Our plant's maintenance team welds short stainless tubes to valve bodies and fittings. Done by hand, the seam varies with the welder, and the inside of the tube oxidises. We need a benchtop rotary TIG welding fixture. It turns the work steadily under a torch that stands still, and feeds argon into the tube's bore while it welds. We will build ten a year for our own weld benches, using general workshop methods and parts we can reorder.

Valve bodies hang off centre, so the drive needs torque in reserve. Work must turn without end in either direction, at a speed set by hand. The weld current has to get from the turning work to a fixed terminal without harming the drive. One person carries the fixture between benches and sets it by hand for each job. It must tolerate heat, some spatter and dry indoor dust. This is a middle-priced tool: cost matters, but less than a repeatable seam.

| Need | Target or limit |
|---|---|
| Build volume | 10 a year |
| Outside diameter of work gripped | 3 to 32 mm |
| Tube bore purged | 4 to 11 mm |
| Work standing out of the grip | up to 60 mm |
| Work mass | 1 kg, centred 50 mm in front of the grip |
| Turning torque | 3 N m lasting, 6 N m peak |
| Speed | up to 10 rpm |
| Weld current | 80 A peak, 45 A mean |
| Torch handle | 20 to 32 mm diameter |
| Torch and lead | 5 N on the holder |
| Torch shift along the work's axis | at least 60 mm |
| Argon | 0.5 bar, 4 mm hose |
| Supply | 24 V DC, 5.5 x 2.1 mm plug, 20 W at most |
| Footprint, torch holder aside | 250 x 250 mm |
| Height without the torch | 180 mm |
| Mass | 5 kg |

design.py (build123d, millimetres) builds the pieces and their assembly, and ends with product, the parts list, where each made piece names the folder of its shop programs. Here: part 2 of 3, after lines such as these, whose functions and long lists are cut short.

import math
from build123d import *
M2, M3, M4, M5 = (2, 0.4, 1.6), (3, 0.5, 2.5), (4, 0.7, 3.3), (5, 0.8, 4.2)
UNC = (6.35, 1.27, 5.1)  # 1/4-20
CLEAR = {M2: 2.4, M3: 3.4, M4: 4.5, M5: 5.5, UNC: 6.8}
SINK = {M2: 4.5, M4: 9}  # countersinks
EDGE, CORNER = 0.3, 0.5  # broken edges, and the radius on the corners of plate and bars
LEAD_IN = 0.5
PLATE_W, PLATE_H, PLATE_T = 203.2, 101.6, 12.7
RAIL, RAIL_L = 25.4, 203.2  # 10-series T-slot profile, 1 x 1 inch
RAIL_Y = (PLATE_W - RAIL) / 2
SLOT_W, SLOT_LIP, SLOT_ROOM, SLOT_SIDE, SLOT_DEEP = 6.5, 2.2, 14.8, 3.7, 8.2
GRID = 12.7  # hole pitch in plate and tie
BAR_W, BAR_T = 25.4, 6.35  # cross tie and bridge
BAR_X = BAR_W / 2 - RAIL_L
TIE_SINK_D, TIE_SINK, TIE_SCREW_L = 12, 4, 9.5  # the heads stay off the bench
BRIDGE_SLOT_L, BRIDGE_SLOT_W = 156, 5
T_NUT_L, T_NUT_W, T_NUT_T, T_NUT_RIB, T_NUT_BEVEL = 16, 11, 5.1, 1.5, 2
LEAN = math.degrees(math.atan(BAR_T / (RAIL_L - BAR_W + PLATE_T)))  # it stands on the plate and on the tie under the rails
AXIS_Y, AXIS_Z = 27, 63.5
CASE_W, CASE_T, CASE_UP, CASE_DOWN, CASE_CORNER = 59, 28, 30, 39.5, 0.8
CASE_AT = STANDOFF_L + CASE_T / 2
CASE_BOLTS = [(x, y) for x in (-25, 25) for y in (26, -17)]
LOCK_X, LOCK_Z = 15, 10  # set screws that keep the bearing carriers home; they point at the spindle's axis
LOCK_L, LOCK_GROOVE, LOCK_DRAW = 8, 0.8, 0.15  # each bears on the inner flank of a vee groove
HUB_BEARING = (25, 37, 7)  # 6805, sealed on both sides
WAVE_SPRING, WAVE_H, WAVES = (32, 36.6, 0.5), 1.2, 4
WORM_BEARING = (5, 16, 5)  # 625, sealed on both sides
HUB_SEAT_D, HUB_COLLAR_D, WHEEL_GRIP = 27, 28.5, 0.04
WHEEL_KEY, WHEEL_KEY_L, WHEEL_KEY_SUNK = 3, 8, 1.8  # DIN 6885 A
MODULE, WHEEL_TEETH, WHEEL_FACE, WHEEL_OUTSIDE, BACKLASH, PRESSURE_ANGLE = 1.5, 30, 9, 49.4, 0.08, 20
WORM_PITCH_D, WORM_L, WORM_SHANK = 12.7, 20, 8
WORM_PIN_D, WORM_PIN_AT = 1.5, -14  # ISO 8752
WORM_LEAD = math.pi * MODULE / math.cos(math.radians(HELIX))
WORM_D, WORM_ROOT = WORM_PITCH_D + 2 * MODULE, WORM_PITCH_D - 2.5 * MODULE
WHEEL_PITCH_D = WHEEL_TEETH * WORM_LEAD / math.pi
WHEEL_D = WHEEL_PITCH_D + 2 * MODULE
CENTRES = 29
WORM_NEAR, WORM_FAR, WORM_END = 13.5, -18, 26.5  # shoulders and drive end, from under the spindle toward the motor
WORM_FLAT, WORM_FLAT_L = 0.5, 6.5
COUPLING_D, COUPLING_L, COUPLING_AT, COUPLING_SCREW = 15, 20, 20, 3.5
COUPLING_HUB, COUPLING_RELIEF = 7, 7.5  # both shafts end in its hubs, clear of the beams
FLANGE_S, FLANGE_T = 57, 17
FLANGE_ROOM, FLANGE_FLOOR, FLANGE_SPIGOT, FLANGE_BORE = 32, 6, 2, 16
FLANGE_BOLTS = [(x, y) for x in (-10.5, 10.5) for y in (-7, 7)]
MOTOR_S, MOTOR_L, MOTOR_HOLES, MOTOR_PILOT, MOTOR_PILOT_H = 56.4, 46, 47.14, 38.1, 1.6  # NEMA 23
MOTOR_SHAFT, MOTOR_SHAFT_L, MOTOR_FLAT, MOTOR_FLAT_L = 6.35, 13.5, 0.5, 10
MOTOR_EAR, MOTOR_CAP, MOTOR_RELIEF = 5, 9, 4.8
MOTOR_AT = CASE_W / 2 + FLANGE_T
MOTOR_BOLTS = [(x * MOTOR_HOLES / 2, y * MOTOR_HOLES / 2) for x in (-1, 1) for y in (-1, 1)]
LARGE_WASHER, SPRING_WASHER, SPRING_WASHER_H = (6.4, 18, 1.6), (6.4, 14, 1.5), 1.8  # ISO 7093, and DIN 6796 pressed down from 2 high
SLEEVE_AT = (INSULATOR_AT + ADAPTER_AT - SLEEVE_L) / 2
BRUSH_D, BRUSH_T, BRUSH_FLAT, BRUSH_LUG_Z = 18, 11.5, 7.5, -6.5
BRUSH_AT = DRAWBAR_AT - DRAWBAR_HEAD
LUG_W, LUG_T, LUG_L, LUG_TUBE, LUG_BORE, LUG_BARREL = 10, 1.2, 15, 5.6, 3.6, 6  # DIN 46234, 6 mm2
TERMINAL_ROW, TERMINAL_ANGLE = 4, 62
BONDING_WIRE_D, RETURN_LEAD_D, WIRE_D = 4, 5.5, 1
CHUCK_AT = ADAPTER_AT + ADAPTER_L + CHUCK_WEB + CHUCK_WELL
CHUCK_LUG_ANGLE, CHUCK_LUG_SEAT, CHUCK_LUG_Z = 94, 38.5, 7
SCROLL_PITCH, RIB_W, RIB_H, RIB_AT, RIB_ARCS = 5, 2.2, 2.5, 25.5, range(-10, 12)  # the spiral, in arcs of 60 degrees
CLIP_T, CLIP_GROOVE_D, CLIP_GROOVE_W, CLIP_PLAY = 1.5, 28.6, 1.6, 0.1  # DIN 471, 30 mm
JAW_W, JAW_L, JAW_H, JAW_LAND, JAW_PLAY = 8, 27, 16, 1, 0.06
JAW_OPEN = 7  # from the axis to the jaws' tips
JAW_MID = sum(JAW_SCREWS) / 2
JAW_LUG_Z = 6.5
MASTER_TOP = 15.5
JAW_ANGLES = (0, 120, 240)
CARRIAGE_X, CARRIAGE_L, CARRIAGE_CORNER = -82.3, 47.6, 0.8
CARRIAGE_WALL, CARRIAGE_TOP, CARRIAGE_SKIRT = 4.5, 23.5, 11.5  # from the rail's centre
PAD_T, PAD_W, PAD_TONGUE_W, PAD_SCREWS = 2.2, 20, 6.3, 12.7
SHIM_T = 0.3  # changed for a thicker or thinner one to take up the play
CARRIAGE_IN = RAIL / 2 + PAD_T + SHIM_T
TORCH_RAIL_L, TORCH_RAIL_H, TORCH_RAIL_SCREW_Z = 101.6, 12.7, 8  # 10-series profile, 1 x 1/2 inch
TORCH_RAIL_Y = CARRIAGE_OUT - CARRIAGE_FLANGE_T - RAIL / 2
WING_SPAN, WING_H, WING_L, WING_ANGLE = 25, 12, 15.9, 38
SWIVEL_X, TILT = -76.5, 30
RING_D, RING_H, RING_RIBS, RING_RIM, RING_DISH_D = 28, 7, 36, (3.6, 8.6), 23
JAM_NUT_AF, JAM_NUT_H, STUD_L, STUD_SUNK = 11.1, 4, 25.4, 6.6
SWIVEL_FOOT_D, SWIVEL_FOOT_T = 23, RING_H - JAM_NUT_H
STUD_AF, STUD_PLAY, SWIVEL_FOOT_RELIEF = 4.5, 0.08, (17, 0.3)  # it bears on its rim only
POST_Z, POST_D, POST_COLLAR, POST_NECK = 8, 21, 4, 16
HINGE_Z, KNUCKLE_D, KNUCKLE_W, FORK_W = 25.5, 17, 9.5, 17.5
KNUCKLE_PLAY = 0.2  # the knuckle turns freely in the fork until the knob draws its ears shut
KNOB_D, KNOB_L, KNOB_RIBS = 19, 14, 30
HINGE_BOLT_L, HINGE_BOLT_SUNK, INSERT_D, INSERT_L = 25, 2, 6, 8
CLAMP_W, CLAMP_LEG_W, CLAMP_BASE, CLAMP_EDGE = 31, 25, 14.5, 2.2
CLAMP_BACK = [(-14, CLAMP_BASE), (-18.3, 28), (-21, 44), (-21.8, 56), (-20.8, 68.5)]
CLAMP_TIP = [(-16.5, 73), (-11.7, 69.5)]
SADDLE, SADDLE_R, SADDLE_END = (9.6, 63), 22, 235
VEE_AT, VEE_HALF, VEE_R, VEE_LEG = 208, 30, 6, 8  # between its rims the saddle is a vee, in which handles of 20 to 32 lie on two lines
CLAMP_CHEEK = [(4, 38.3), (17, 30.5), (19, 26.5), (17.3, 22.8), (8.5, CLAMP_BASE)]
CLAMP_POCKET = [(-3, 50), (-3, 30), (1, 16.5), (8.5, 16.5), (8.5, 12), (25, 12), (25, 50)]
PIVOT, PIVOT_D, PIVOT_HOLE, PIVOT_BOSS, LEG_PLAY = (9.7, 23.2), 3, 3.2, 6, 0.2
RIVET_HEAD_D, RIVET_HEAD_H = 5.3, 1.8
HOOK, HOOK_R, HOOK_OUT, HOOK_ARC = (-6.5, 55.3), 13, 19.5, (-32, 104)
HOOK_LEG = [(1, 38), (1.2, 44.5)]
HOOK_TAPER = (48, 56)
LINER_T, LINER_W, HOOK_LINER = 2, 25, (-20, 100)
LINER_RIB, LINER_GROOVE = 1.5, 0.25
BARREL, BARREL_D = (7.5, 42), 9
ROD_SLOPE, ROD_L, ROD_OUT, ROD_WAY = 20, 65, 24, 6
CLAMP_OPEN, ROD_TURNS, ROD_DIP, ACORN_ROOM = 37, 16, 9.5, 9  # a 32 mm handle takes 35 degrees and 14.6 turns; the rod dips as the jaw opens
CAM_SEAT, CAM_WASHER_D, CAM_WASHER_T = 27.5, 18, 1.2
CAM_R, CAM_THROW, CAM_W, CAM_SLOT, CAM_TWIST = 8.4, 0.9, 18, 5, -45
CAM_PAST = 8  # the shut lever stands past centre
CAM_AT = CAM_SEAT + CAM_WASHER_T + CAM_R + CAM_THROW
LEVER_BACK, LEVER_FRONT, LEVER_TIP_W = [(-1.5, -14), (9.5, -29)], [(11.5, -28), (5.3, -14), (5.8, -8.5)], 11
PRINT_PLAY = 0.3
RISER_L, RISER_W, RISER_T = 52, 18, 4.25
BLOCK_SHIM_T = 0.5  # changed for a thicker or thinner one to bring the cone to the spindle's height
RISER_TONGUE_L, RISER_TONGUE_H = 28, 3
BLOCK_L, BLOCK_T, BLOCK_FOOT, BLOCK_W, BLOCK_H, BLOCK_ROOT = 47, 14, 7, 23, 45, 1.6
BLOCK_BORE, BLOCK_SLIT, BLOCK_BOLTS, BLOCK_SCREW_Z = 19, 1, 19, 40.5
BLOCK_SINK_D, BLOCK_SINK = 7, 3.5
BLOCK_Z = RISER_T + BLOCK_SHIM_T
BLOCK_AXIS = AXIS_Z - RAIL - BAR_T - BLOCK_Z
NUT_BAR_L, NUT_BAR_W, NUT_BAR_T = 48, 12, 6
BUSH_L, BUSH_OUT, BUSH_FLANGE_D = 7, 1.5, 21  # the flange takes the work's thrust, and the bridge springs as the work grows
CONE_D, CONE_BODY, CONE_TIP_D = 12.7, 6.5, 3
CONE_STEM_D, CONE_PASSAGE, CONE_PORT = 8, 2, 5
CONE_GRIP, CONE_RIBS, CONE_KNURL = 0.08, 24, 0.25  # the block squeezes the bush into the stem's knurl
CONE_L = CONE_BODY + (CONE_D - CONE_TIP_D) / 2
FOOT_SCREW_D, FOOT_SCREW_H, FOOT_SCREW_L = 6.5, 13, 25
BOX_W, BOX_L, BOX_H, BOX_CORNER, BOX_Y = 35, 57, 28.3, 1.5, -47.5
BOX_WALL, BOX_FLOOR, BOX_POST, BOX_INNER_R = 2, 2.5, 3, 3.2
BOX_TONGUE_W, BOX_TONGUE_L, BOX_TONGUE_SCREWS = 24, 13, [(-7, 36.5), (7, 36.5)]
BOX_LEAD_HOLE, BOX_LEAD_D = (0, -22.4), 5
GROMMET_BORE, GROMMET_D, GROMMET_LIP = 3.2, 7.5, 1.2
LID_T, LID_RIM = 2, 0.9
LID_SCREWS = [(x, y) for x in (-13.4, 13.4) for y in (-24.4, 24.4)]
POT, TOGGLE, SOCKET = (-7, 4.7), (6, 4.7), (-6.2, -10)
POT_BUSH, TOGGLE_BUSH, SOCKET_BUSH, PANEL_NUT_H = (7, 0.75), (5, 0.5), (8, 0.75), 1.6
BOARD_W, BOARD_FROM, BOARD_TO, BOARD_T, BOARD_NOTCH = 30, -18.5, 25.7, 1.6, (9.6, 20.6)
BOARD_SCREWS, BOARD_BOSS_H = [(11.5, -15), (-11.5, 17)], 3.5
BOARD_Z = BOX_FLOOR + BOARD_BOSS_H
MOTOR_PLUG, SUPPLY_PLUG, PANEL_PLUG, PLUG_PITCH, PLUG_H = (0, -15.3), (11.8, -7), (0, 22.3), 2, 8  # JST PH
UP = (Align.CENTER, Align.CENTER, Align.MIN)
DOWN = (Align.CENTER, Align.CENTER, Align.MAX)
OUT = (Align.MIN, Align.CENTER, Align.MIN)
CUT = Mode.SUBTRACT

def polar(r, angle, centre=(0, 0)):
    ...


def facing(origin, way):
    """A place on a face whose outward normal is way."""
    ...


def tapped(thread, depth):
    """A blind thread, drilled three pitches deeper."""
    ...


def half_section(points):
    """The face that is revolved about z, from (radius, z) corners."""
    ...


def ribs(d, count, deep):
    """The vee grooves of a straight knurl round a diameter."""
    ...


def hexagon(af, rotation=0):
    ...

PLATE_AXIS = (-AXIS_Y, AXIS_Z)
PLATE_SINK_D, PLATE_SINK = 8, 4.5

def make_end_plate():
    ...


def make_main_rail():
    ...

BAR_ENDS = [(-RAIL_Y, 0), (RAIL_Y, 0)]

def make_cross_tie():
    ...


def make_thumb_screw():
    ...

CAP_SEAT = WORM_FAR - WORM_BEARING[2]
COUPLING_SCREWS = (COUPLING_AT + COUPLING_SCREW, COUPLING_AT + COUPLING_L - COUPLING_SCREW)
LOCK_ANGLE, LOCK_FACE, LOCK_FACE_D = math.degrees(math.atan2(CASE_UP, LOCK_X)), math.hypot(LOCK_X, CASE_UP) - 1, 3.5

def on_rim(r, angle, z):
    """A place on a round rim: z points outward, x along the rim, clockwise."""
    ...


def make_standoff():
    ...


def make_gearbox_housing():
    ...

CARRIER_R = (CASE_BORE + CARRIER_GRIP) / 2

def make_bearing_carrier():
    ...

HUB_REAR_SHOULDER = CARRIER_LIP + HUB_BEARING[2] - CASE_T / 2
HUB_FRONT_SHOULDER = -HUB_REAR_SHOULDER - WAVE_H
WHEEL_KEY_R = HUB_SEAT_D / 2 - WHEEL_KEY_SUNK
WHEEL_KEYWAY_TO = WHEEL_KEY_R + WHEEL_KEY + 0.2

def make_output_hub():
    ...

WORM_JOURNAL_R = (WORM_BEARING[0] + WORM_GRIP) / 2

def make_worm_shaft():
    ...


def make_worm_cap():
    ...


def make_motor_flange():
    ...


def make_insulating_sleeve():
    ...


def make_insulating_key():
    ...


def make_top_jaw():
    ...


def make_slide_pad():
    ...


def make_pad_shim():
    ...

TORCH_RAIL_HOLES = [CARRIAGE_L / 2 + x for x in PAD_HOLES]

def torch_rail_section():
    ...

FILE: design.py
def make_torch_rail():
    with BuildPart() as rail:
        extrude(torch_rail_section(), amount=TORCH_RAIL_L, dir=(0, 0, 1))
        with Locations(*[facing((RAIL / 2, TORCH_RAIL_SCREW_Z, z), (1, 0, 0)) for z in TORCH_RAIL_HOLES]):
            Cylinder(M5[0] / 2, RAIL / 2, align=DOWN, mode=CUT)
    return rail.part


def make_lock_ring():
    with BuildPart() as lock:
        with Locations((0, 0, RING_RIM[0])):
            Cylinder(RING_D / 2, RING_RIM[1] - RING_RIM[0], align=UP)
        chamfer(lock.edges().filter_by(GeomType.CIRCLE), EDGE)
        extrude(ribs(RING_D, RING_RIBS, 0.8), amount=RING_RIM[1], mode=CUT)
        with Locations((0, 0, RING_H)):
            Cylinder(RING_DISH_D / 2, RING_H, align=UP, mode=CUT)
        extrude(hexagon(JAM_NUT_AF + PRINT_PLAY), amount=RING_H, mode=CUT)
    return lock.part


def make_swivel_stud():
    with BuildPart() as stud:
        Cylinder(UNC[0] / 2, STUD_L, align=DOWN)
        chamfer(stud.edges().filter_by(GeomType.CIRCLE), LEAD_IN)
        Box(STUD_AF, 2 * UNC[0], STUD_L, align=DOWN, mode=Mode.INTERSECT)
    return stud.part


SWIVEL_FOOT_OUTSIDE = [(SWIVEL_FOOT_D / 2 - EDGE, 0), (SWIVEL_FOOT_D / 2, EDGE), (SWIVEL_FOOT_D / 2, SWIVEL_FOOT_T - EDGE), (SWIVEL_FOOT_D / 2 - EDGE, SWIVEL_FOOT_T)]


def stud_way():
    with BuildSketch() as hole:
        RectangleRounded(STUD_AF + STUD_PLAY, UNC[0] + 0.15, 0.9)
    return hole.sketch


def make_swivel_foot():
    with BuildPart() as foot:
        revolve(half_section([(0, 0), *SWIVEL_FOOT_OUTSIDE, (0, SWIVEL_FOOT_T)]))
        Cylinder(SWIVEL_FOOT_RELIEF[0] / 2, SWIVEL_FOOT_RELIEF[1], align=UP, mode=CUT)
        extrude(stud_way(), amount=SWIVEL_FOOT_T, mode=CUT)
    return foot.part


POST_SOCKET = STUD_L - STUD_SUNK - POST_Z


def make_swivel_post():
    hinge = HINGE_Z - POST_Z
    with BuildPart() as post:
        Cylinder(POST_D / 2, POST_COLLAR, align=UP)
        fillet(post.edges().group_by(Axis.Z)[-1], 1.5)
        Cylinder(POST_NECK / 2, hinge - KNUCKLE_D / 2 - 1, align=UP)
        chamfer(post.edges().group_by(Axis.Z)[-1], 1)
        with BuildSketch(Plane.YZ):
            with Locations((0, hinge)):
                Circle(KNUCKLE_D / 2)
            Rectangle(POST_NECK - 4, hinge, align=(Align.CENTER, Align.MIN))
        knuckle = extrude(amount=(KNUCKLE_W - KNUCKLE_PLAY) / 2, both=True, mode=Mode.PRIVATE)
        add(knuckle.chamfer(LEAD_IN, None, knuckle.faces().filter_by(Axis.X).filter_by(lambda face: face.area > KNUCKLE_D ** 2 / 2).edges()))  # leads it into the fork
        with Locations(facing((0, 0, hinge), (1, 0, 0))):
            Hole((M5[0] + PRINT_PLAY) / 2)
        with BuildSketch():
            Circle((UNC[0] + PRINT_PLAY) / 2)
            Rectangle(STUD_AF + PRINT_PLAY, POST_D, mode=Mode.INTERSECT)
        extrude(amount=POST_SOCKET, mode=CUT)
    return post.part


def make_tilt_knob():
    with BuildPart() as knob:
        Cylinder(KNOB_D / 2, KNOB_L, align=UP)
        chamfer(knob.edges().filter_by(GeomType.CIRCLE), 1)
        extrude(ribs(KNOB_D, KNOB_RIBS, 0.6), amount=KNOB_L, mode=CUT)
        with Locations((0, 0, KNOB_L)):
            Cylinder(KNOB_D / 2 - 3.5, 0.6, align=DOWN, mode=CUT)
        Cylinder(INSERT_D / 2, KNOB_L - 3, align=UP, mode=CUT)
    return knob.part


ROD_LINE = Pos(BARREL[0], 0, BARREL[1]) * Rot(0, -ROD_SLOPE, 0)  # x runs along the draw rod, from the barrel nut to the acorn nut
VEE = polar((SADDLE_R - VEE_R) / math.cos(math.radians(VEE_HALF)), VEE_AT, SADDLE)  # the centre of its root


def make_fixed_clamp_jaw():
    saddle_end, (cheek, *nose, foot) = polar(SADDLE_R, SADDLE_END, SADDLE), CLAMP_CHEEK
    saddle_top = polar(SADDLE_R, 180 - math.degrees(math.asin((CLAMP_TIP[1][1] - SADDLE[1]) / SADDLE_R)), SADDLE)
    with BuildPart() as jaw:
        with BuildSketch(Plane.XZ):
            with BuildLine():
                Spline(*CLAMP_BACK)
                ThreePointArc(CLAMP_BACK[-1], CLAMP_TIP[0], saddle_top)
                ThreePointArc(saddle_top, polar(SADDLE_R, 200, SADDLE), saddle_end)
                Polyline(saddle_end, cheek, nose[0])
                ThreePointArc(*nose)
                Polyline(nose[-1], foot, CLAMP_BACK[0])
            make_face()
        extrude(amount=CLAMP_W / 2, both=True)
        sides = jaw.faces().filter_by(Axis.Y)
        fillet(sides.edges(), CLAMP_EDGE)
        with BuildSketch(Plane.XZ):
            Polygon(*CLAMP_POCKET, align=None)
            with BuildLine():
                root = CenterArc(VEE, VEE_R, VEE_AT - VEE_HALF, 2 * VEE_HALF)
                Polyline(root @ 1, polar(SADDLE_R, VEE_AT + VEE_HALF, SADDLE), SADDLE, polar(SADDLE_R, VEE_AT - VEE_HALF, SADDLE), root @ 0)
            make_face()
        extrude(amount=CLAMP_LEG_W / 2 + LEG_PLAY, both=True, mode=CUT)
        with BuildSketch(Plane.YZ):
            Circle(KNUCKLE_D / 2)
            Rectangle(KNUCKLE_D, CLAMP_BASE + 1, align=(Align.CENTER, Align.MIN))
        extrude(amount=FORK_W / 2, both=True)
        with Locations((0, 0, KNUCKLE_D / 2 + 2.5)):
            Box(KNUCKLE_W, CLAMP_W, 2 * KNUCKLE_D, align=DOWN, mode=CUT)
        with Locations(facing((FORK_W / 2, 0, 0), (1, 0, 0))):
            Hole((M5[0] + PRINT_PLAY) / 2)
        extrude(Plane.YZ.offset(FORK_W / 2) * hexagon(8 + PRINT_PLAY), amount=-HINGE_BOLT_SUNK, mode=CUT)
        with Locations(facing((PIVOT[0], 0, PIVOT[1]), (0, 1, 0))):
            Hole(PIVOT_HOLE / 2)
        with Locations(ROD_LINE * facing((-CAM_SEAT, 0, 0), (-1, 0, 0))):
            Cylinder(CAM_WASHER_D / 2 + 1, CAM_SEAT, align=UP, mode=CUT)
        with Locations(ROD_LINE * Pos(-CAM_SEAT, 0) * Rot(0, ROD_DIP / 2, 0) * facing((-1, 0, 0), (-1, 0, 0))):
            Cone(ROD_WAY, ROD_WAY / 2, CAM_SEAT, align=DOWN, mode=CUT)  # the rod swings as the jaw opens
        with Locations((CLAMP_BACK[2][0] - 15, 0, CLAMP_BACK[2][1] - 3)):
            Sphere(17.5, mode=CUT)  # scoop over the washer
    return jaw.part


def make_moving_clamp_jaw():
    (low, high), (inner, throat) = HOOK_ARC, HOOK_LEG
    heel, toe = (PIVOT[0] + PIVOT_BOSS, PIVOT[1]), (PIVOT[0] - PIVOT_BOSS, PIVOT[1])
    tip_in, tip_out = polar(HOOK_R, high + 7, HOOK), polar(HOOK_OUT, high, HOOK)
    with BuildPart() as jaw:
        with BuildSketch(Plane.XZ) as profile:
            with BuildLine():
                ThreePointArc(tip_out, polar(HOOK_OUT, 55, HOOK), polar(HOOK_OUT, 8, HOOK))
                Polyline(polar(HOOK_OUT, 8, HOOK), heel)
                ThreePointArc(heel, (PIVOT[0], PIVOT[1] - PIVOT_BOSS), toe)
                Polyline(toe, inner, throat, polar(HOOK_R, low, HOOK))
                ThreePointArc(polar(HOOK_R, low, HOOK), polar(HOOK_R, 45, HOOK), tip_in)
                Line(tip_in, tip_out)
            make_face()
            fillet(profile.vertices().sort_by(Axis.Y)[-1], 2.5)
        extrude(amount=CLAMP_W / 2, both=True)
        fillet(jaw.faces().filter_by(Axis.Y).edges(), CLAMP_EDGE)
        with BuildSketch(Plane.YZ):  # the leg narrows to pass between the cheeks
            Polygon((CLAMP_LEG_W / 2, 0), (CLAMP_W, 0), (CLAMP_W, HOOK_TAPER[1]), (CLAMP_W / 2 + 0.5, HOOK_TAPER[1]), (CLAMP_LEG_W / 2, HOOK_TAPER[0]), align=None)
            mirror(about=Plane.YZ)
        extrude(amount=CLAMP_W, both=True, mode=CUT)
        with Locations(facing((PIVOT[0], 0, PIVOT[1]), (0, 1, 0))):
            Hole(PIVOT_HOLE / 2)
        with Locations(facing((BARREL[0], 0, BARREL[1]), (0, 1, 0))):
            Hole((BARREL_D + PRINT_PLAY) / 2)
        with BuildSketch(Plane(ROD_LINE * Plane.YZ.location)):
            SlotOverall(2 * ROD_WAY + 2.5, ROD_WAY - 1, rotation=90)
        extrude(amount=BARREL_D + 3, both=True, mode=CUT)
        with Locations(ROD_LINE * Rot(0, ROD_DIP - CLAMP_OPEN, 0) * facing((0, 0, 0), (1, 0, 0))):
            Cylinder(ACORN_ROOM / 2, ROD_OUT, align=UP, mode=CUT)  # the acorn nut enters the jaw's back as it opens
    return jaw.part


def liner_grooves(length):
    """Where the grooves between its ribs lie along a liner."""
    count = round(length / LINER_RIB)
    return [length * k / count for k in range(1, count)]


def liner(radius, angle, leg=0):
    """A ribbed rubber strip that lies in a seat of that radius, from +x on, with a straight leg at each end."""
    with BuildPart() as strip:
        with BuildSketch():
            with BuildLine() as middle:
                bend = CenterArc((0, 0), radius - LINER_T / 2, 0, angle)
                if leg:
                    Line(bend @ 0 - leg * (bend % 0), bend @ 0)
                    Line(bend @ 1, bend @ 1 + leg * (bend % 1))
            trace(line_width=LINER_T)
            path = middle.wire()
            for along in liner_grooves(path.length):
                point, ahead = path @ (along / path.length), path % (along / path.length)
                inward = Vector(-ahead.Y, ahead.X) * math.copysign(1, point.cross(ahead).Z)
                with Locations(Plane(point + inward * LINER_T / 2, x_dir=inward, z_dir=(0, 0, 1))):
                    Rectangle(2 * LINER_GROOVE, LINER_GROOVE, mode=CUT)
        extrude(amount=LINER_W / 2, both=True)
    return strip.part


def make_saddle_liner():
    return liner(VEE_R, 2 * VEE_HALF, VEE_LEG)


def make_hook_liner():
    return liner(HOOK_R, HOOK_LINER[1] - HOOK_LINER[0])


def make_cam_lever():
    centre = polar(CAM_THROW, CAM_PAST)
    with BuildPart() as lever:
        with BuildSketch(Plane.XZ):
            with BuildLine():
                ThreePointArc(polar(CAM_R, -25, centre), polar(CAM_R, 90, centre), polar(CAM_R, 200, centre))
                Spline(polar(CAM_R, 200, centre), *LEVER_BACK)
                Line(LEVER_BACK[-1], LEVER_FRONT[0])
                Spline(*LEVER_FRONT, polar(CAM_R, -25, centre))
            make_face()
        extrude(amount=CAM_W / 2, both=True)
        with BuildSketch(Plane.YZ):  # the handle tapers to its tip
            Polygon((LEVER_TIP_W / 2, LEVER_BACK[-1][1] - 1), (CAM_W, LEVER_BACK[-1][1] - 1), (CAM_W, -CAM_R), (CAM_W / 2, -CAM_R), align=None)
            mirror(about=Plane.YZ)
        extrude(amount=CAM_W, both=True, mode=CUT)
        with Locations((0, 0, -BARREL_D / 2 - 2)):
            Box(2 * CAM_W, CAM_SLOT, CAM_W, align=UP, mode=CUT)
        with Locations(facing((0, 0, 0), (0, 1, 0))):
            Hole((BARREL_D + PRINT_PLAY) / 2)
    return lever.part


def barrel(length):
    """A pin with a cross thread for the draw rod."""
    with BuildPart() as pin:
        Cylinder(BARREL_D / 2, length)
        chamfer(pin.edges().filter_by(GeomType.CIRCLE), LEAD_IN)
        with Locations(facing((0, 0, 0), (1, 0, 0))):
            Hole(M4[0] / 2)
    return pin.part


def make_barrel_nut():
    return barrel(CLAMP_LEG_W)


def make_cam_pin():
    return barrel(CAM_W)


# ---- Tailstock
BLOCK_HOLES = [(-BLOCK_BOLTS, 0), (BLOCK_BOLTS, 0)]
RISER_CORNER, NUT_BAR_CORNER, RISER_TONGUE_W = 0.5, 2, BRIDGE_SLOT_W - 0.1


def make_riser():
    with BuildPart() as riser:
        with BuildSketch():
            RectangleRounded(RISER_L, RISER_W, RISER_CORNER)
        extrude(amount=RISER_T)
        with BuildSketch():
            SlotOverall(RISER_TONGUE_L, RISER_TONGUE_W)
        extrude(amount=-RISER_TONGUE_H)
        with Locations(*BLOCK_HOLES):
            Hole(CLEAR[M4] / 2)
    return riser.part


def block_shim_outline():
    with BuildSketch() as outline:
        RectangleRounded(BLOCK_L, BLOCK_T, RISER_CORNER)
        with Locations(*BLOCK_HOLES):
            Circle(CLEAR[M4] / 2, mode=CUT)
    return outline.sketch


def make_block_shim():
    with BuildPart() as shim:
        extrude(block_shim_outline(), amount=BLOCK_SHIM_T)
    return shim.part


def block_outline():
    with BuildSketch() as outline:
        Rectangle(BLOCK_L, BLOCK_FOOT, align=(Align.CENTER, Align.MIN))
        Rectangle(BLOCK_W, BLOCK_H, align=(Align.CENTER, Align.MIN))
        fillet([v for v in outline.vertices() if abs(v.Y - BLOCK_FOOT) < 0.1 and abs(v.X) < BLOCK_W / 2 + 0.1], BLOCK_ROOT)
    return outline.sketch


def make_tailstock_block():
    with BuildPart() as block:
        extrude(block_outline(), amount=BLOCK_T / 2, both=True)
        with Locations((0, BLOCK_AXIS)):
            Hole(BLOCK_BORE / 2)
            Box(BLOCK_SLIT, BLOCK_H, BLOCK_T, align=(Align.CENTER, Align.MIN, Align.CENTER), mode=CUT)
        with Locations(facing((-BLOCK_W / 2, BLOCK_SCREW_Z, 0), (-1, 0, 0))):
            CounterBoreHole(CLEAR[M3] / 2, BLOCK_SINK_D / 2, BLOCK_SINK, BLOCK_W / 2)
            Hole(M3[0] / 2)
        with Locations(*[facing((x, BLOCK_FOOT, 0), (0, 1, 0)) for x, _ in BLOCK_HOLES]):
            Hole(CLEAR[M4] / 2)
    return block.part


def nut_bar_outline():
    with BuildSketch() as outline:
        RectangleRounded(NUT_BAR_L, NUT_BAR_W, NUT_BAR_CORNER)
    return outline.sketch


def make_nut_bar():
    with BuildPart() as bar:
        extrude(nut_bar_outline(), amount=NUT_BAR_T)
        with Locations(*BLOCK_HOLES):
            Hole(M4[0] / 2)
    return bar.part


BUSH_OUTSIDE = [(BLOCK_BORE / 2 - LEAD_IN, -BUSH_L), (BLOCK_BORE / 2, LEAD_IN - BUSH_L), (BLOCK_BORE / 2, -BUSH_OUT), (BUSH_FLANGE_D / 2, -BUSH_OUT), (BUSH_FLANGE_D / 2, 0)]


def make_cone_bush():
    with BuildPart() as bush:
        revolve(half_section([(CONE_STEM_D / 2, -BUSH_L), *BUSH_OUTSIDE, (CONE_STEM_D / 2, 0)]))
    return bush.part


CONE_STEM_R, CONE_KNURL_L = (CONE_STEM_D + CONE_GRIP) / 2, BUSH_L - 1
CONE_STEM = [(CONE_STEM_R - EDGE, -BUSH_L), (CONE_STEM_R, EDGE - BUSH_L), (CONE_STEM_R, 0), (CONE_D / 2, 0)]
CONE_POINT = [(CONE_TIP_D / 2, CONE_L), (CONE_D / 2, CONE_BODY)]


def make_purge_cone():
    with BuildPart() as cone:
        revolve(half_section([(CONE_PASSAGE / 2, -BUSH_L), *CONE_STEM, *CONE_POINT[::-1], (CONE_PASSAGE / 2, CONE_L)]))
        extrude(Pos(0, 0, -BUSH_L) * ribs(2 * CONE_STEM_R, CONE_RIBS, CONE_KNURL), amount=CONE_KNURL_L, mode=CUT)
        with Locations(facing((0, 0, -BUSH_L), (0, 0, -1))):
            tapped(M5, CONE_PORT)  # M5 port of the push-in fitting
    return cone.part


# ---- Control box
LID_W, LID_L = BOX_W - 2 * LID_RIM, BOX_L - 2 * LID_RIM
LID_TAP = 5
LID_HOLES = [(POT, POT_BUSH[0] + 0.3), (TOGGLE, TOGGLE_BUSH[0] + 0.3), (SOCKET, SOCKET_BUSH[0] + 0.3)]


def box_room(screws):
    """The inside, between the corner posts that take those screws."""
    wide, long = BOX_W / 2 - BOX_WALL, BOX_L / 2 - BOX_WALL
    with BuildSketch() as room:
        Rectangle(2 * wide, 2 * long)
        with Locations(*[(x + math.copysign(wide - BOX_POST, x), y + math.copysign(wide - BOX_POST, y)) for x, y in screws]):
            Rectangle(2 * wide, 2 * wide, mode=CUT)
        in_corners = [v for v in room.vertices() if abs(v.X) > wide - 0.1 or abs(v.Y) > long - 0.1]
        round_posts = [v for v in room.vertices() if v not in in_corners]
        fillet(in_corners, BOX_INNER_R)
        fillet(round_posts, BOX_CORNER)
    return room.sketch


def box_footprint():
    with BuildSketch() as footprint:
        RectangleRounded(BOX_W, BOX_L, BOX_CORNER)
        Rectangle(BOX_TONGUE_W, BOX_L / 2 + BOX_TONGUE_L, align=(Align.CENTER, Align.MIN))
        fillet([v for v in footprint.vertices() if abs(abs(v.X) - BOX_TONGUE_W / 2) < 0.1], BOX_INNER_R)
    return footprint.sketch


def make_control_box():
    with BuildPart() as box:
        extrude(box_footprint(), amount=BOX_FLOOR)
        with BuildSketch():
            RectangleRounded(BOX_W, BOX_L, BOX_CORNER)
        extrude(amount=BOX_H)
        with BuildSketch(Plane.XY.offset(BOX_H)):
            RectangleRounded(LID_W, LID_L, BOX_CORNER)
        extrude(amount=-LID_T, mode=CUT)
        extrude(Pos(0, 0, BOARD_Z) * box_room(LID_SCREWS), amount=BOX_H, mode=CUT)
        extrude(Pos(0, 0, BOX_FLOOR) * box_room(LID_SCREWS + BOARD_SCREWS), amount=BOARD_BOSS_H, mode=CUT)
        with Locations(*[(x, y, BOARD_Z) for x, y in BOARD_SCREWS]):
            Cylinder(M2[0] / 2, BOARD_Z, align=DOWN, mode=CUT)
        with Locations(*[(x, y, BOX_H - LID_T) for x, y in LID_SCREWS]):
            tapped(M2, LID_TAP)
        with Locations(BOX_LEAD_HOLE):
            Cylinder(BOX_LEAD_D / 2, BOX_FLOOR, align=UP, mode=CUT)
        with Locations(*BOX_TONGUE_SCREWS):
            Hole(CLEAR[M3] / 2)
    return box.part


def lid_outline():
    with BuildSketch() as outline:
        RectangleRounded(LID_W - 0.3, LID_L - 0.3, BOX_CORNER)
        for centre, d in LID_HOLES:
            with Locations(centre):
                Circle(d / 2, mode=CUT)
    return outline.sketch


def make_box_lid():
    with BuildPart() as lid:
        extrude(lid_outline(), amount=LID_T)
        with Locations(*[(x, y, LID_T) for x, y in LID_SCREWS]):
            CounterSinkHole(CLEAR[M2] / 2, SINK[M2] / 2, counter_sink_angle=90)
    return lid.part


BOARD_SIDE = [(BOARD_W / 2, BOARD_FROM), (BOARD_W / 2, BOARD_NOTCH[1] - 1), (BOARD_W / 2 - 1, BOARD_NOTCH[1]), BOARD_NOTCH, (BOARD_NOTCH[0], BOARD_TO - 1), (BOARD_NOTCH[0] - 1, BOARD_TO)]
BOARD_OUTLINE = BOARD_SIDE + [(-x, y) for x, y in BOARD_SIDE[::-1]]


def make_controller_board():
    with BuildPart() as board:
        with BuildSketch():
            Polygon(*BOARD_OUTLINE, align=None)
            with Locations(*BOARD_SCREWS):
                Circle(1.1, mode=CUT)
        extrude(amount=BOARD_T)
    return board.part


# ---- Bought parts
def ring(bore, outside, height):
    with BuildPart() as plain:
        Cylinder(outside / 2, height, align=UP)
        Hole(bore / 2)
    return plain.part


def bearing_rings(size):
    bore, outside, width = size
    return ring(bore, bore + 0.32 * (outside - bore), width), ring(bore + 0.33 * (outside - bore), outside, width)


def shank(thread, length, top=0):
    d, pitch, _ = thread
    return [(d / 2, top), (d / 2, 0.6 * pitch - length), (d / 2 - 0.6 * pitch, -length), (0, -length)]


def cap_screw(thread, length):
    d = thread[0]
    head, key = {2: (3.8, 1.5), 3: (5.5, 2.5), 4: (7, 3)}[d]
    with BuildPart() as screw:
        revolve(half_section([(0, d), (head / 2 - 0.1 * d, d), (head / 2, 0.9 * d), (head / 2, 0), *shank(thread, length)]))
        extrude(Pos(0, 0, d) * hexagon(key), amount=-0.55 * d, mode=CUT)
    return screw.part


def button_screw(thread, length):
    head, high, key = {3: (5.7, 1.65, 2), 5: (9.5, 2.75, 3), 6.35: (11.1, 3.35, 4)}[thread[0]]
    with BuildPart() as screw:
        with BuildSketch(Plane.XZ):
            with BuildLine():
                Polyline((head / 2, 0.15 * high), (head / 2, 0), *shank(thread, length), (0, high), (0.22 * head, high))
                RadiusArc((0.22 * head, high), (head / 2, 0.15 * high), 0.55 * head)
            make_face()
        revolve()
        extrude(Pos(0, 0, high) * hexagon(key), amount=-0.65 * high, mode=CUT)
    return screw.part


def flat_screw(thread, length):
    head, key = SINK[thread] - 0.04, {2: 1.3, 4: 2.5}[thread[0]]
    with BuildPart() as screw:
        revolve(half_section([(0, 0), (head / 2, 0), *shank(thread, length, (thread[0] - head) / 2)]))
        extrude(hexagon(key), amount=-0.4 * thread[0], mode=CUT)
    return screw.part


def set_screw(thread, length):
    with BuildPart() as screw:
        revolve(half_section([(0, 0), *shank(thread, length)]))
        extrude(hexagon(thread[0] / 2), amount=-0.5 * thread[0], mode=CUT)
    return screw.part


def pointed_set_screw(thread, length):
    """Its 90 degree point, if it were sharp, would end on the origin."""
    r, tip = thread[0] / 2, thread[0] / 8
    with BuildPart() as screw:
        revolve(half_section([(0, tip), (tip, tip), (r, r), (r, tip + length), (0, tip + length)]))
        extrude(Pos(0, 0, tip + length) * hexagon(r), amount=-r, mode=CUT)
    return screw.part


def hex_bolt(thread, length, af, high):
    with BuildPart() as bolt:
        extrude(hexagon(af), amount=high)
        revolve(half_section([(0, 0), *shank(thread, length)]))
    return bolt.part


def hex_nut(thread, af, high):
    with BuildPart() as nut:
        extrude(hexagon(af), amount=high)
        Hole(thread[0] / 2)
    return nut.part


def threaded_rod(thread, length):
    with BuildPart() as rod:
        revolve(half_section([(0, 0), *shank(thread, length)]))
    return rod.part


def make_knob_insert():
    with BuildPart() as insert:
        Cylinder(INSERT_D / 2, INSERT_L, align=DOWN)
        Hole(M5[0] / 2)
    return insert.part


def make_acorn_nut():
    with BuildPart() as nut:
        extrude(hexagon(7), amount=3.2)
        Cylinder(3.3, 8, align=UP)
        fillet(nut.edges().group_by(Axis.Z)[-1], 3.1)
        Cylinder(M4[0] / 2, 4.8, align=UP, mode=CUT)
    return nut.part


def make_pivot_rivet():
    head = RIVET_HEAD_D / 2
    with BuildPart() as rivet:
        with BuildSketch(Plane.XZ):
            with BuildLine():
                Polyline((head, 0), (PIVOT_D / 2, 0), (PIVOT_D / 2, -CLAMP_W), (head, -CLAMP_W))
                RadiusArc((head, -CLAMP_W), (0, -CLAMP_W - RIVET_HEAD_H), PIVOT_D)
                Line((0, -CLAMP_W - RIVET_HEAD_H), (0, RIVET_HEAD_H))
                RadiusArc((0, RIVET_HEAD_H), (head, 0), PIVOT_D)
            make_face()
        revolve()
    return rivet.part


def make_t_nut():
    side = [(SLOT_W / 2 - 0.05, T_NUT_RIB), (SLOT_W / 2 - 0.05, 0), (T_NUT_W / 2, 0), (T_NUT_W / 2, T_NUT_BEVEL - T_NUT_T), (T_NUT_W / 2 - T_NUT_BEVEL, -T_NUT_T)]
    with BuildPart() as nut:
        with BuildSketch(Plane.YZ):
            Polygon(*[(-y, z) for y, z in side], *side[::-1], align=None)
        extrude(amount=T_NUT_L / 2, both=True)
        Hole(UNC[0] / 2)
        Cylinder(UNC[0] / 2 + 0.4, T_NUT_RIB, align=UP, mode=CUT)
    return nut.part


def make_wing_screw():
    with BuildPart() as screw:
        Cone(5.5, 4.5, 5, align=UP)
        with BuildSketch(Plane.XZ) as wings:
            with BuildLine():
                RadiusArc((WING_SPAN / 2, WING_H - 2), (3, 0.5), WING_H)
                Line((3, 0.5), (3, 4.5))
                RadiusArc((8.5, WING_H), (3, 4.5), WING_H)
                Line((8.5, WING_H), (WING_SPAN / 2, WING_H - 2))
            make_face()
            fillet(wings.vertices().sort_by(Axis.Y)[-2:], 1.2)
            mirror(about=Plane.YZ)
        extrude(amount=1.7, both=True)
        revolve(half_section([(0, 0), *shank(UNC, WING_L)]))
    return screw.part


def make_foot_screw():
    with BuildPart() as screw:
        Cylinder(FOOT_SCREW_D / 2, FOOT_SCREW_H, align=UP)
        fillet(screw.edges().group_by(Axis.Z)[-1], 1.2)
        extrude(Pos(0, 0, 1.5) * ribs(FOOT_SCREW_D, 20, 0.25), amount=FOOT_SCREW_H - 4, mode=CUT)
        with Locations((0, 0, FOOT_SCREW_H)):
            Box(FOOT_SCREW_D, 1, 1.5, align=DOWN, mode=CUT)
        revolve(half_section([(0, 0), *shank(M4, FOOT_SCREW_L)]))
    return screw.part


WORM_RAMP = 2
WORM_FLANK = math.tan(math.radians(PRESSURE_ANGLE))
WORM_GAP = WORM_LEAD / 2 - 2.5 * MODULE * WORM_FLANK  # the groove's width at its root


def make_worm():
    top, end = WORM_D / 2 + 0.3, WORM_L / 2
    mouth = WORM_GAP / 2 + (top - WORM_ROOT / 2) * WORM_FLANK
    groove = half_section([(WORM_ROOT / 2, -WORM_GAP / 2), (top, -mouth), (top, mouth), (WORM_ROOT / 2, WORM_GAP / 2)])
    turn = Solid.sweep(groove.face(), Edge.make_helix(WORM_LEAD, WORM_LEAD, WORM_PITCH_D / 2), is_frenet=True)
    with BuildPart() as worm:
        revolve(Rot(0, 0, 45) * half_section([(0, end), (WORM_D / 2 - WORM_RAMP, end), (WORM_D / 2, end - WORM_RAMP), (WORM_D / 2, WORM_RAMP - end), (WORM_D / 2 - WORM_RAMP, -end),
                                              (WORM_SHANK / 2, -end), (WORM_SHANK / 2, WORM_FAR), (0, WORM_FAR)]))
        for k in range(-3, 3):
            add(Pos(0, 0, (k + 0.25) * WORM_LEAD) * turn, mode=CUT)
        Hole(WORM_BEARING[0] / 2)
        with Locations(facing((0, 0, WORM_PIN_AT), (0, 1, 0))):
            Hole(WORM_PIN_D / 2)
    return worm.part


def tooth_space(z):
    """The wheel's lowest tooth space at a height: all that the worm's thread sweeps, with backlash and tip clearance."""
    root, top = CENTRES - math.sqrt((WORM_D / 2 + MODULE / 4) ** 2 - z ** 2), WHEEL_OUTSIDE / 2 + 0.1

    def swept(r, side, turn):
        off = CENTRES - r * math.cos(turn)
        middle = WORM_LEAD * math.atan2(z, off) / (2 * math.pi)
        half = WORM_LEAD / 4 + BACKLASH / 2 - (math.hypot(off, z) - WORM_PITCH_D / 2) * WORM_FLANK
        return side * turn + (side * (middle - r * math.sin(turn)) + half) / (WHEEL_PITCH_D / 2)

    def flank(side):
        radii = [root + (top - root) * (k / 7) ** 1.5 for k in range(8)]
        return [polar(r, side * math.degrees(max(swept(r, side, math.acos(root / r) * k / 40) for k in range(-40, 41))) - 90) for r in radii]

    left, right = flank(-1), flank(1)
    with BuildSketch(Plane.XY.offset(z)) as space:
        with BuildLine():
            Spline(*left)
            RadiusArc(left[-1], right[-1], -top)
            Spline(*right[::-1])
            Line(right[0], left[0])
        make_face()
    return space.sketch


def make_worm_wheel():
    with BuildPart() as space:
        loft([tooth_space((WHEEL_FACE / 2 + 0.1) * k / 3) for k in range(-3, 4)])
    with BuildPart() as wheel:
        Cylinder(WHEEL_OUTSIDE / 2, WHEEL_FACE)
        Torus(CENTRES, CENTRES - WHEEL_D / 2, mode=CUT)  # throat
        with PolarLocations(0, WHEEL_TEETH):
            add(space.part, mode=CUT)
        Hole(HUB_SEAT_D / 2)
        chamfer([e for e in wheel.edges().filter_by(GeomType.CIRCLE) if abs(e.radius - HUB_SEAT_D / 2) < 0.1], EDGE)
        Box(WHEEL_KEYWAY_TO, WHEEL_KEY, WHEEL_FACE, align=(Align.MIN, Align.CENTER, Align.CENTER), mode=CUT)
    return wheel.part


def make_worm_pin():
    with BuildPart() as pin:
        Cylinder(WORM_PIN_D / 2, WORM_SHANK)
        chamfer(pin.edges().filter_by(GeomType.CIRCLE), 0.35, 0.15)
        Hole(WORM_PIN_D / 2 - 0.3)
        Box(WORM_PIN_D, 0.18, WORM_SHANK, align=(Align.MIN, Align.CENTER, Align.CENTER), mode=CUT)
    return pin.part


def make_wave_spring():
    bore, outside, thickness = WAVE_SPRING
    swing = (WAVE_H - thickness) / 2
    rims = [Edge.make_spline([(*polar(d / 2, a), swing * (1 + math.cos(math.radians(WAVES * a)))) for a in range(0, 360, 9)], periodic=True) for d in (bore, outside)]
    with BuildPart() as spring:
        extrude(Face.make_surface_from_curves(*rims), amount=thickness, dir=(0, 0, 1))
    return spring.part

def make_spring_washer():
    bore, outside, thickness = SPRING_WASHER
    with BuildPart() as washer:
        revolve(half_section([(bore / 2, 0), (outside / 2, SPRING_WASHER_H - thickness), (outside / 2, SPRING_WASHER_H), (bore / 2, thickness)]))
    return washer.part


def make_wheel_key():
    with BuildPart() as key:
        with BuildSketch():
            SlotOverall(WHEEL_KEY_L, WHEEL_KEY)
        extrude(amount=WHEEL_KEY)
    return key.part


def make_circlip():
    inner = CLIP_GROOVE_D / 2
    with BuildPart() as clip:
        with BuildSketch():
            with Locations((0, 0.7)):
                Circle(inner + 2.8)
            with Locations((-4.1, -inner - 2), (4.1, -inner - 2)):
                RectangleRounded(4, 5.2, 0.8)
                Circle(1, mode=CUT)
            Circle(inner, mode=CUT)
            Rectangle(4.2, 2 * inner, align=(Align.CENTER, Align.MAX), mode=CUT)
        extrude(amount=CLIP_T)
    return clip.part


def lug(hole):
    with BuildPart() as terminal:
        with BuildSketch():
            Circle(LUG_W / 2 + (hole - 5.3) / 2)
            Rectangle(LUG_L, LUG_BORE, align=(Align.MIN, Align.CENTER))
            Circle(hole / 2, mode=CUT)
        extrude(amount=LUG_T)
        with Locations(facing((LUG_L, 0, LUG_TUBE / 2), (1, 0, 0))):
            Cylinder(LUG_TUBE / 2, LUG_BARREL, align=DOWN)
            Cylinder(LUG_BORE / 2, LUG_BARREL, align=DOWN, mode=CUT)
    return terminal.part


def make_coupling():
    with BuildPart() as coupling:
        Cylinder(COUPLING_D / 2, COUPLING_L, align=UP)
        Hole(WORM_BEARING[0] / 2 + 0.01)
        with Locations((0, 0, COUPLING_L)):
            Cylinder(MOTOR_SHAFT / 2 + 0.01, COUPLING_HUB, align=DOWN, mode=CUT)
        with Locations((0, 0, COUPLING_L / 2)):
            Cylinder(COUPLING_RELIEF / 2, COUPLING_L - 2 * COUPLING_HUB, mode=CUT)
        with Locations(*[Pos(0, 0, COUPLING_L / 2 + 1.4 * k - 0.2) * Rot(0, 0, 90 * k) * Pos(-5, 0) for k in (-1.5, -0.5, 0.5, 1.5)]):
            Box(COUPLING_D, COUPLING_D, 0.4, align=OUT, mode=CUT)  # the cuts that let it flex
        with Locations(*[facing((0, -COUPLING_D / 2, z - COUPLING_AT), (0, -1, 0)) for z in COUPLING_SCREWS]):
            Cylinder(M3[0] / 2, COUPLING_D / 2, align=DOWN, mode=CUT)
    return coupling.part


def motor_section():
    with BuildSketch() as section:
        Rectangle(MOTOR_S, MOTOR_S)
        with Locations(*[(x + math.copysign(MOTOR_RELIEF, x), y + math.copysign(MOTOR_RELIEF, y)) for x, y in MOTOR_BOLTS]):
            RectangleRounded(4 * MOTOR_RELIEF, 4 * MOTOR_RELIEF, MOTOR_RELIEF, mode=CUT)
        chamfer([v for v in section.vertices() if max(abs(v.X), abs(v.Y)) > MOTOR_S / 2 - 0.1], 1.5)
    return section.sketch


def make_motor_front_cap():
    with BuildPart() as cap:
        with BuildSketch():
            RectangleRounded(MOTOR_S, MOTOR_S, 4)
            with Locations(*MOTOR_BOLTS):
                Circle(2.5, mode=CUT)
        extrude(amount=MOTOR_EAR)
        extrude(motor_section(), amount=MOTOR_CAP)
        Cylinder(MOTOR_PILOT / 2, MOTOR_PILOT_H, align=DOWN)
        Hole(MOTOR_SHAFT / 2 + 0.03)
    return cap.part


MOTOR_ROTOR_D = 30


def make_motor_stator():
    with BuildPart() as stator:
        extrude(Pos(0, 0, MOTOR_CAP) * motor_section(), amount=MOTOR_L - 2 * MOTOR_CAP)
        Hole(MOTOR_ROTOR_D / 2 + 0.1)
    return stator.part


def make_motor_rear_cap():
    with BuildPart() as cap:
        extrude(Pos(0, 0, MOTOR_L - MOTOR_CAP) * motor_section(), amount=MOTOR_CAP)
        Cylinder(MOTOR_SHAFT / 2 + 0.03, MOTOR_L - 2, align=UP, mode=CUT)
    return cap.part


def make_motor_rotor():
    with BuildPart() as rotor:
        with Locations((0, 0, -MOTOR_SHAFT_L)):
            Cylinder(MOTOR_SHAFT / 2, MOTOR_SHAFT_L + MOTOR_L - 2.5, align=UP)
            chamfer(rotor.edges().group_by(Axis.Z)[0], EDGE)
            with Locations((0, MOTOR_FLAT - MOTOR_SHAFT / 2)):
                Box(MOTOR_SHAFT, MOTOR_SHAFT, MOTOR_FLAT_L, align=(Align.CENTER, Align.MAX, Align.MIN), mode=CUT)
        with Locations((0, 0, MOTOR_L / 2)):
            Cylinder(MOTOR_ROTOR_D / 2, MOTOR_L - 2 * MOTOR_CAP - 0.2)
    return rotor.part


FITTING_L = 11


def make_purge_fitting():
    with BuildPart() as fitting:
        extrude(hexagon(9), amount=4)
        Cylinder(4.4, FITTING_L, align=UP)
        chamfer(fitting.edges().group_by(Axis.Z)[-1], 0.6)
        revolve(half_section([(0, 0), *shank(M5, 4)]))
        with Locations((0, 0, FITTING_L)):
            CounterBoreHole(1.25, 2.05, FITTING_L - 1)
    return fitting.part


def make_purge_collar():
    return ring(4.1, 8, 1.8)


def panel_nut(bush, af):
    return hex_nut(bush, af, PANEL_NUT_H)


POT_BODY_H, POT_SHAFT_TOP, DIAL_D, DIAL_Z, DIAL_H = 7, 11, 12.5, 4, 9.5


def make_potentiometer():
    with BuildPart() as pot:
        Cylinder(6, POT_BODY_H, align=DOWN)
        Cylinder(POT_BUSH[0] / 2, DIAL_Z - 0.2, align=UP)
        Cylinder(3.03, DIAL_Z, align=UP, mode=CUT)
        with Locations(*[(x, 7, -3) for x in (-2.5, 0, 2.5)]):
            Box(1.4, 5, 0.5)
    return pot.part


def make_potentiometer_shaft():
    with BuildPart() as shaft:
        Cylinder(3, POT_SHAFT_TOP, align=UP)
        with Locations((1.5, 0, POT_SHAFT_TOP)):
            Box(3, 6, POT_SHAFT_TOP - DIAL_Z, align=(Align.MIN, Align.CENTER, Align.MAX), mode=CUT)
    return shaft.part


def make_speed_knob():
    with BuildPart() as knob:
        Cylinder(DIAL_D / 2, DIAL_H, align=UP)
        extrude(Pos(0, 0, 1.5) * ribs(DIAL_D, 24, 0.3), amount=DIAL_H, mode=CUT)
        with BuildSketch():
            Circle(3)
            with Locations((1.5, 0)):
                Rectangle(3, 6, align=(Align.MIN, Align.CENTER), mode=CUT)
        extrude(amount=POT_SHAFT_TOP - DIAL_Z, mode=CUT)
    return knob.part


def make_speed_knob_cap():
    with BuildPart() as cap:
        Cylinder(DIAL_D / 2 - 0.3, 0.6, align=UP)
        with Locations((-4.4, 0, 0.6)):
            Cylinder(0.7, 0.3, align=DOWN, mode=CUT)  # pointer
        with Locations((0, 0, 0.6)):
            Cylinder(1.3, 0.3, align=DOWN, mode=CUT)
    return cap.part


TOGGLE_CASE_H, TOGGLE_PIVOT, TOGGLE_TIP = 8.6, 4.4, 10.3


def make_toggle_switch():
    with BuildPart() as switch:
        Box(9.1, 8.1, TOGGLE_CASE_H, align=DOWN)
        Cylinder(TOGGLE_BUSH[0] / 2, 5.6, align=UP)
        with Locations((0, 0, TOGGLE_PIVOT - 1.8)):
            Cylinder(1.75, TOGGLE_PIVOT, align=UP, mode=CUT)
        with Locations((0, 0, -TOGGLE_CASE_H)):
            with GridLocations(4.8, 2.5, 2, 3):
                Box(1.4, 0.5, 2.5, align=DOWN)
    return switch.part


def make_toggle_lever():
    with BuildPart() as lever:
        Sphere(1.7)
        Cone(0.8, 1.2, TOGGLE_TIP - TOGGLE_PIVOT, align=UP)
        with Locations((0, 0, TOGGLE_TIP - TOGGLE_PIVOT)):
            Sphere(1.25)
    return lever.part


SOCKET_BODY_H = 7


def make_supply_socket():
    with BuildPart() as socket:
        Cylinder(5, SOCKET_BODY_H, align=DOWN)
        Cylinder(SOCKET_BUSH[0] / 2, 5.3, align=UP)
        with BuildSketch(Plane.XY.offset(5.3)):  # takes a 5.5 x 2.1 barrel plug
            Circle(2.9)
            Circle(1, mode=CUT)
        extrude(amount=-9.5, mode=CUT)
        with Locations((-2.5, 0, -SOCKET_BODY_H), (2.5, 0, -SOCKET_BODY_H)):
            Box(0.5, 2, 2.5, align=DOWN)
    return socket.part


def make_grommet():
    with BuildPart() as grommet:
        with Locations((0, 0, -GROMMET_LIP), (0, 0, BOX_FLOOR)):
            Cylinder(GROMMET_D / 2, GROMMET_LIP, align=UP)
        fillet(grommet.edges().filter_by(GeomType.CIRCLE), 0.4 * GROMMET_LIP)
        Cylinder(BOX_LEAD_D / 2, BOX_FLOOR, align=UP)
        Hole(GROMMET_BORE / 2)
    return grommet.part


def board_plug(ways):
    """A keyed JST PH header with its plug in."""
    with BuildPart() as plug:
        Box(PLUG_PITCH * (ways + 1) - 0.1, 4.5, PLUG_H - 2, align=UP)
        Box(PLUG_PITCH * (ways + 1) - 0.2, 3.2, PLUG_H, align=UP)
        with Locations((0, 2.25, 2)):
            Box(PLUG_PITCH * (ways - 1) - 1, 1.2, PLUG_H - 4, align=UP, mode=CUT)  # key
    return plug.part


# ---- Places, in the frame
STANCE = Rot(0, LEAN, 0) * Pos(-PLATE_T, 0, 0)
PLATE = Plane((0, 0, 0), x_dir=(0, -1, 0), z_dir=(-1, 0, 0)).location
SPINDLE = PLATE * Pos(*PLATE_AXIS)
CASE = SPINDLE * Pos(0, 0, CASE_AT)
CHUCK = SPINDLE * Pos(0, 0, CHUCK_AT)
JAWS = [CHUCK * Rot(0, 0, a) * Pos(JAW_OPEN, 0) for a in JAW_ANGLES]
WORM = Plane((-CASE_AT, AXIS_Y, AXIS_Z - CENTRES), x_dir=(1, 0, 0), z_dir=(0, -1, 0)).location
MOTOR = WORM * Pos(0, 0, MOTOR_AT)
BOX = Pos(-CASE_AT, BOX_Y, AXIS_Z - CENTRES + FLANGE_S / 2)
LID = BOX * Pos(0, 0, BOX_H - LID_T)
BOARD_TOP = BOX * Pos(0, 0, BOARD_Z + BOARD_T)
CARRIAGE = Pos(CARRIAGE_X, -RAIL_Y, RAIL / 2)
PADS = [CARRIAGE * Rot(a, 0, 0) * Pos(0, 0, CARRIAGE_IN - SHIM_T) for a in (-90, 0, 90)]
SWIVEL = Pos(SWIVEL_X, TORCH_RAIL_Y - RAIL_Y, RAIL / 2 + CARRIAGE_TOP + TORCH_RAIL_H)
CLAMP = SWIVEL * Pos(0, 0, HINGE_Z) * Rot(TILT, 0, 0)
ROD = CLAMP * ROD_LINE
LEVER = ROD * Pos(-CAM_AT, 0, 0) * Rot(CAM_TWIST, 0, 0)
BRIDGE = Pos(BAR_X, 0, RAIL + BAR_T) * Rot(0, 0, 90)
TIE = Pos(BAR_X, 0, -BAR_T) * Rot(180, 0, 90)
RISER = BRIDGE * Pos(AXIS_Y, 0)
BLOCK = RISER * Pos(0, 0, BLOCK_Z) * Rot(90, 0, 0)
CONE = BLOCK * Pos(0, BLOCK_AXIS, BLOCK_T / 2 + BUSH_OUT)
FLIP = Rot(180, 0, 0)
TO_X, FROM_X = Rot(0, 90, 0), Rot(0, -90, 0)  # z turned to +x, and to -x
LOCKS = [CASE * on_rim(CARRIER_R - LOCK_GROOVE + LOCK_DRAW, LOCK_ANGLE, z) for z in (LOCK_Z, -LOCK_Z)]
CHUCK_LUG = CHUCK * on_rim(CHUCK_LUG_SEAT, CHUCK_LUG_ANGLE, CHUCK_LUG_Z)
JAW_LUG = JAWS[0] * Pos(JAW_MID, -JAW_W / 2, MASTER_TOP + JAW_LUG_Z) * Rot(90, 0, 0)
BRUSH_LUG = SPINDLE * Pos(0, BRUSH_FLAT, BRUSH_AT + BRUSH_LUG_Z) * Rot(-90, 0, 180)
PLATE_LUG = PLATE * Pos(-RAIL_Y, GRID * TERMINAL_ROW) * Rot(0, 0, TERMINAL_ANGLE)
LUGS = [CHUCK_LUG, JAW_LUG, BRUSH_LUG]
LOCK_WASHER_T, WASHER_T = 0.9, 0.8
ACORN_AT = ROD_OUT - 4

JAW_TRAVEL = (JAW_LAND / 2 / math.tan(math.radians(60)) - JAW_OPEN, 12)
SCROLL_RATIO = -SCROLL_PITCH / 360
BRIDGE_TRAVEL = ((T_NUT_L - BAR_W) / 2, CARRIAGE_X - CARRIAGE_L / 2 - BAR_X - BAR_W / 2)  # from its T-nuts at the rails' ends to the carriage
CARRIAGE_TRAVEL = (BRIDGE_TRAVEL[0] - BRIDGE_TRAVEL[1], CARRIAGE_L / 2 - CARRIAGE_X - TORCH_RAIL_L)
TORCH_NUT_TRAVEL = (CARRIAGE_X - PAD_SCREWS + (M5[0] + T_NUT_L) / 2 - SWIVEL_X, -CARRIAGE_TRAVEL[1] - T_NUT_L / 2 - SWIVEL_X)  # from the long screw to the rail's end
TAILSTOCK_REACH = RAIL_Y - RAIL / 2 - NUT_BAR_L / 2
TAILSTOCK_TRAVEL = (-TAILSTOCK_REACH - AXIS_Y, TAILSTOCK_REACH - AXIS_Y)
RING_LIFT = 360 * (POST_Z - RING_H) / UNC[1]
X, Y, Z = (1, 0, 0), (0, 1, 0), (0, 0, 1)
BACK_X, BACK_Y, BACK_Z = (-1, 0, 0), (0, -1, 0), (0, 0, -1)
FRAME = Pos()


def at(place, point=(0, 0, 0)):
    """Where a point of a place lies as the fixture stands."""
    return [round(v, 4) for v in (STANCE * place * Pos(*point)).position]


def way(place, direction=Z):
    """Which way a direction of a place points as the fixture stands."""
    return [round(v, 6) for v in (STANCE * place * Pos(Vector(direction).normalized())).position - (STANCE * place).position]


def copies(name, *numbers):
    return [f"{name}-{n}" for n in numbers or (1,)]


def ones(*names):
    return [f"{name}-1" for name in names]


def made(name, material, finish, **more):
    return {name: {"folder": name.lower().replace(" ", "_"), "material": material, "finish": finish, **more}}


def bought(name, sold_as, finish="stainless steel", material=None, grams=None, threads=None, flexible=False):
    details = {"material": material, "grams": grams, "threads": threads, "flexible": flexible}
    return {name: {"bought": sold_as, "finish": finish, **{key: value for key, value in details.items() if value}}}


def thread(male, size, start, end):
    """A thread between two points, or between two heights on the piece's z axis."""
    start, end = (list(p) if isinstance(p, tuple) else [0, 0, p] for p in (start, end))
    return {"male": male, "d": size[0], "pitch": size[1], "from": start, "to": end}


def joint(name, kind, on, place, axis=Z, **more):
    return {"name": name, "type": kind, "on": on, "moves": name, "at": at(place), "axis": way(place, axis), **more}


def put(what, place=None, direction=Z, travel=30, **more):
    step = {"put": [what] if isinstance(what, str) else what}
    return step if place is None else {**step, "from": way(place, direction), "travel": travel, **more}


def cable(d, colour, *points):
    """Each point: the body, a place, where in it, and which way the cable runs there."""
    return {"d": d, "finish": colour + " plastic", "through": [[body, at(place, point), way(place, direction)] for body, place, point, direction in points]}


def wire(colour, *points):
    """A wire of the control box, in the box's own coordinates."""
    return cable(WIRE_D, colour, *[("frame", BOX, point, direction) for point, direction in points])


if __name__ == "__main__":
    rail, thumb_screw, t_nut, carrier, top_jaw, pad = make_main_rail(), make_thumb_screw(), make_t_nut(), make_bearing_carrier(), make_top_jaw(), make_slide_pad()
    hub_inner, hub_outer = bearing_rings(HUB_BEARING)
    worm_inner, worm_outer = bearing_rings(WORM_BEARING)
    hub_bearings = [CASE * Pos(0, 0, z) for z in (HUB_FRONT_SHOULDER, HUB_REAR_SHOULDER - HUB_BEARING[2])]
    worm_bearings = [WORM * Pos(0, 0, z) for z in (WORM_NEAR, CAP_SEAT)]
    small_lug, foot_screw, shim, standoff, drive_key = lug(5.3), make_foot_screw(), make_pad_shim(), make_standoff(), make_insulating_key()
    m3x12, m3x16, m4x12, m4x35 = cap_screw(M3, 12), cap_screw(M3, 16), cap_screw(M4, 12), cap_screw(M4, 35)
    assembly = Compound(children=[
        PLATE * make_end_plate(),  # End plate-1
        *[PLATE * Pos(x, RAIL / 2) * rail for x in (RAIL_Y, -RAIL_Y)],  # Main rail
        *[PLATE * Pos(x, RAIL / 2, -PLATE_T) * FLIP * button_screw(UNC, 25.4) for x in (RAIL_Y, -RAIL_Y)],  # Rail screw
        TIE * make_cross_tie(),  # Cross tie-1
        *[TIE * Pos(*p, -TIE_SINK) * button_screw(UNC, TIE_SCREW_L) for p in BAR_ENDS],  # Tie screw
        *[TIE * Pos(*p, -BAR_T - SLOT_LIP) * Rot(0, 0, 90) * t_nut for p in BAR_ENDS],  # T-nut
        *[SPINDLE * Pos(*p) * Rot(0, 0, 30) * standoff for p in CASE_BOLTS],  # Standoff
        *[SPINDLE * Pos(*p, PLATE_SINK - PLATE_T) * FLIP * m4x12 for p in CASE_BOLTS],  # Standoff screw
        CASE * make_gearbox_housing(),  # Gearbox housing-1
        *[CASE * Pos(*p, CASE_T / 2) * ring(4.1, 7.6, LOCK_WASHER_T) for p in CASE_BOLTS],  # Lock washer
        *[CASE * Pos(*p, CASE_T / 2 + LOCK_WASHER_T) * m4x35 for p in CASE_BOLTS],  # Gearbox screw
        *[CASE * Rot(0, a, 0) * Pos(0, 0, CASE_T / 2) * carrier for a in (0, 180)],  # Bearing carrier
        *[place * pointed_set_screw(M3, LOCK_L) for place in LOCKS],  # Carrier set screw
        *[place * hub_inner for place in hub_bearings],  # Hub bearing inner ring
        *[place * hub_outer for place in hub_bearings],  # Hub bearing outer ring
        CASE * Pos(0, 0, HUB_FRONT_SHOULDER + HUB_BEARING[2]) * make_wave_spring(),  # Wave spring-1
        CASE * make_output_hub(),  # Output hub-1
        CASE * Pos(WHEEL_KEY_R, 0) * TO_X * make_wheel_key(),  # Wheel key-1
        CASE * make_worm_wheel(),  # Worm wheel-1
        WORM * make_worm_shaft(),  # Worm shaft-1
        WORM * make_worm(),  # Worm-1
        WORM * Pos(0, 0, WORM_PIN_AT) * Rot(90, 0, 0) * make_worm_pin(),  # Worm pin-1
        *[place * worm_inner for place in worm_bearings],  # Worm bearing inner ring
        *[place * worm_outer for place in worm_bearings],  # Worm bearing outer ring
        WORM * Pos(0, 0, CAP_SEAT) * make_worm_cap(),  # Worm cap-1
        WORM * Pos(0, 0, COUPLING_AT) * make_coupling(),  # Coupling-1
        *[WORM * facing((0, -r - 4, z), (0, -1, 0)) * set_screw(M3, 4) for r, z in zip((WORM_JOURNAL_R - WORM_FLAT, MOTOR_SHAFT / 2 - MOTOR_FLAT), COUPLING_SCREWS)],  # Coupling set screw
        WORM * Pos(0, 0, CASE_W / 2) * make_motor_flange(),  # Motor flange-1
        *[WORM * Pos(*p, CASE_W / 2 + FLANGE_FLOOR) * m3x12 for p in FLANGE_BOLTS],  # Flange screw
        MOTOR * make_motor_front_cap(),  # Motor front cap-1
        MOTOR * make_motor_stator(),  # Motor stator-1
        MOTOR * make_motor_rear_cap(),  # Motor rear cap-1
        MOTOR * make_motor_rotor(),  # Motor rotor-1
        *[MOTOR * Pos(*p, MOTOR_EAR) * m4x12 for p in MOTOR_BOLTS],  # Motor screw
        SPINDLE * Pos(0, 0, SLEEVE_AT) * make_insulating_sleeve(),  # Insulating sleeve-1
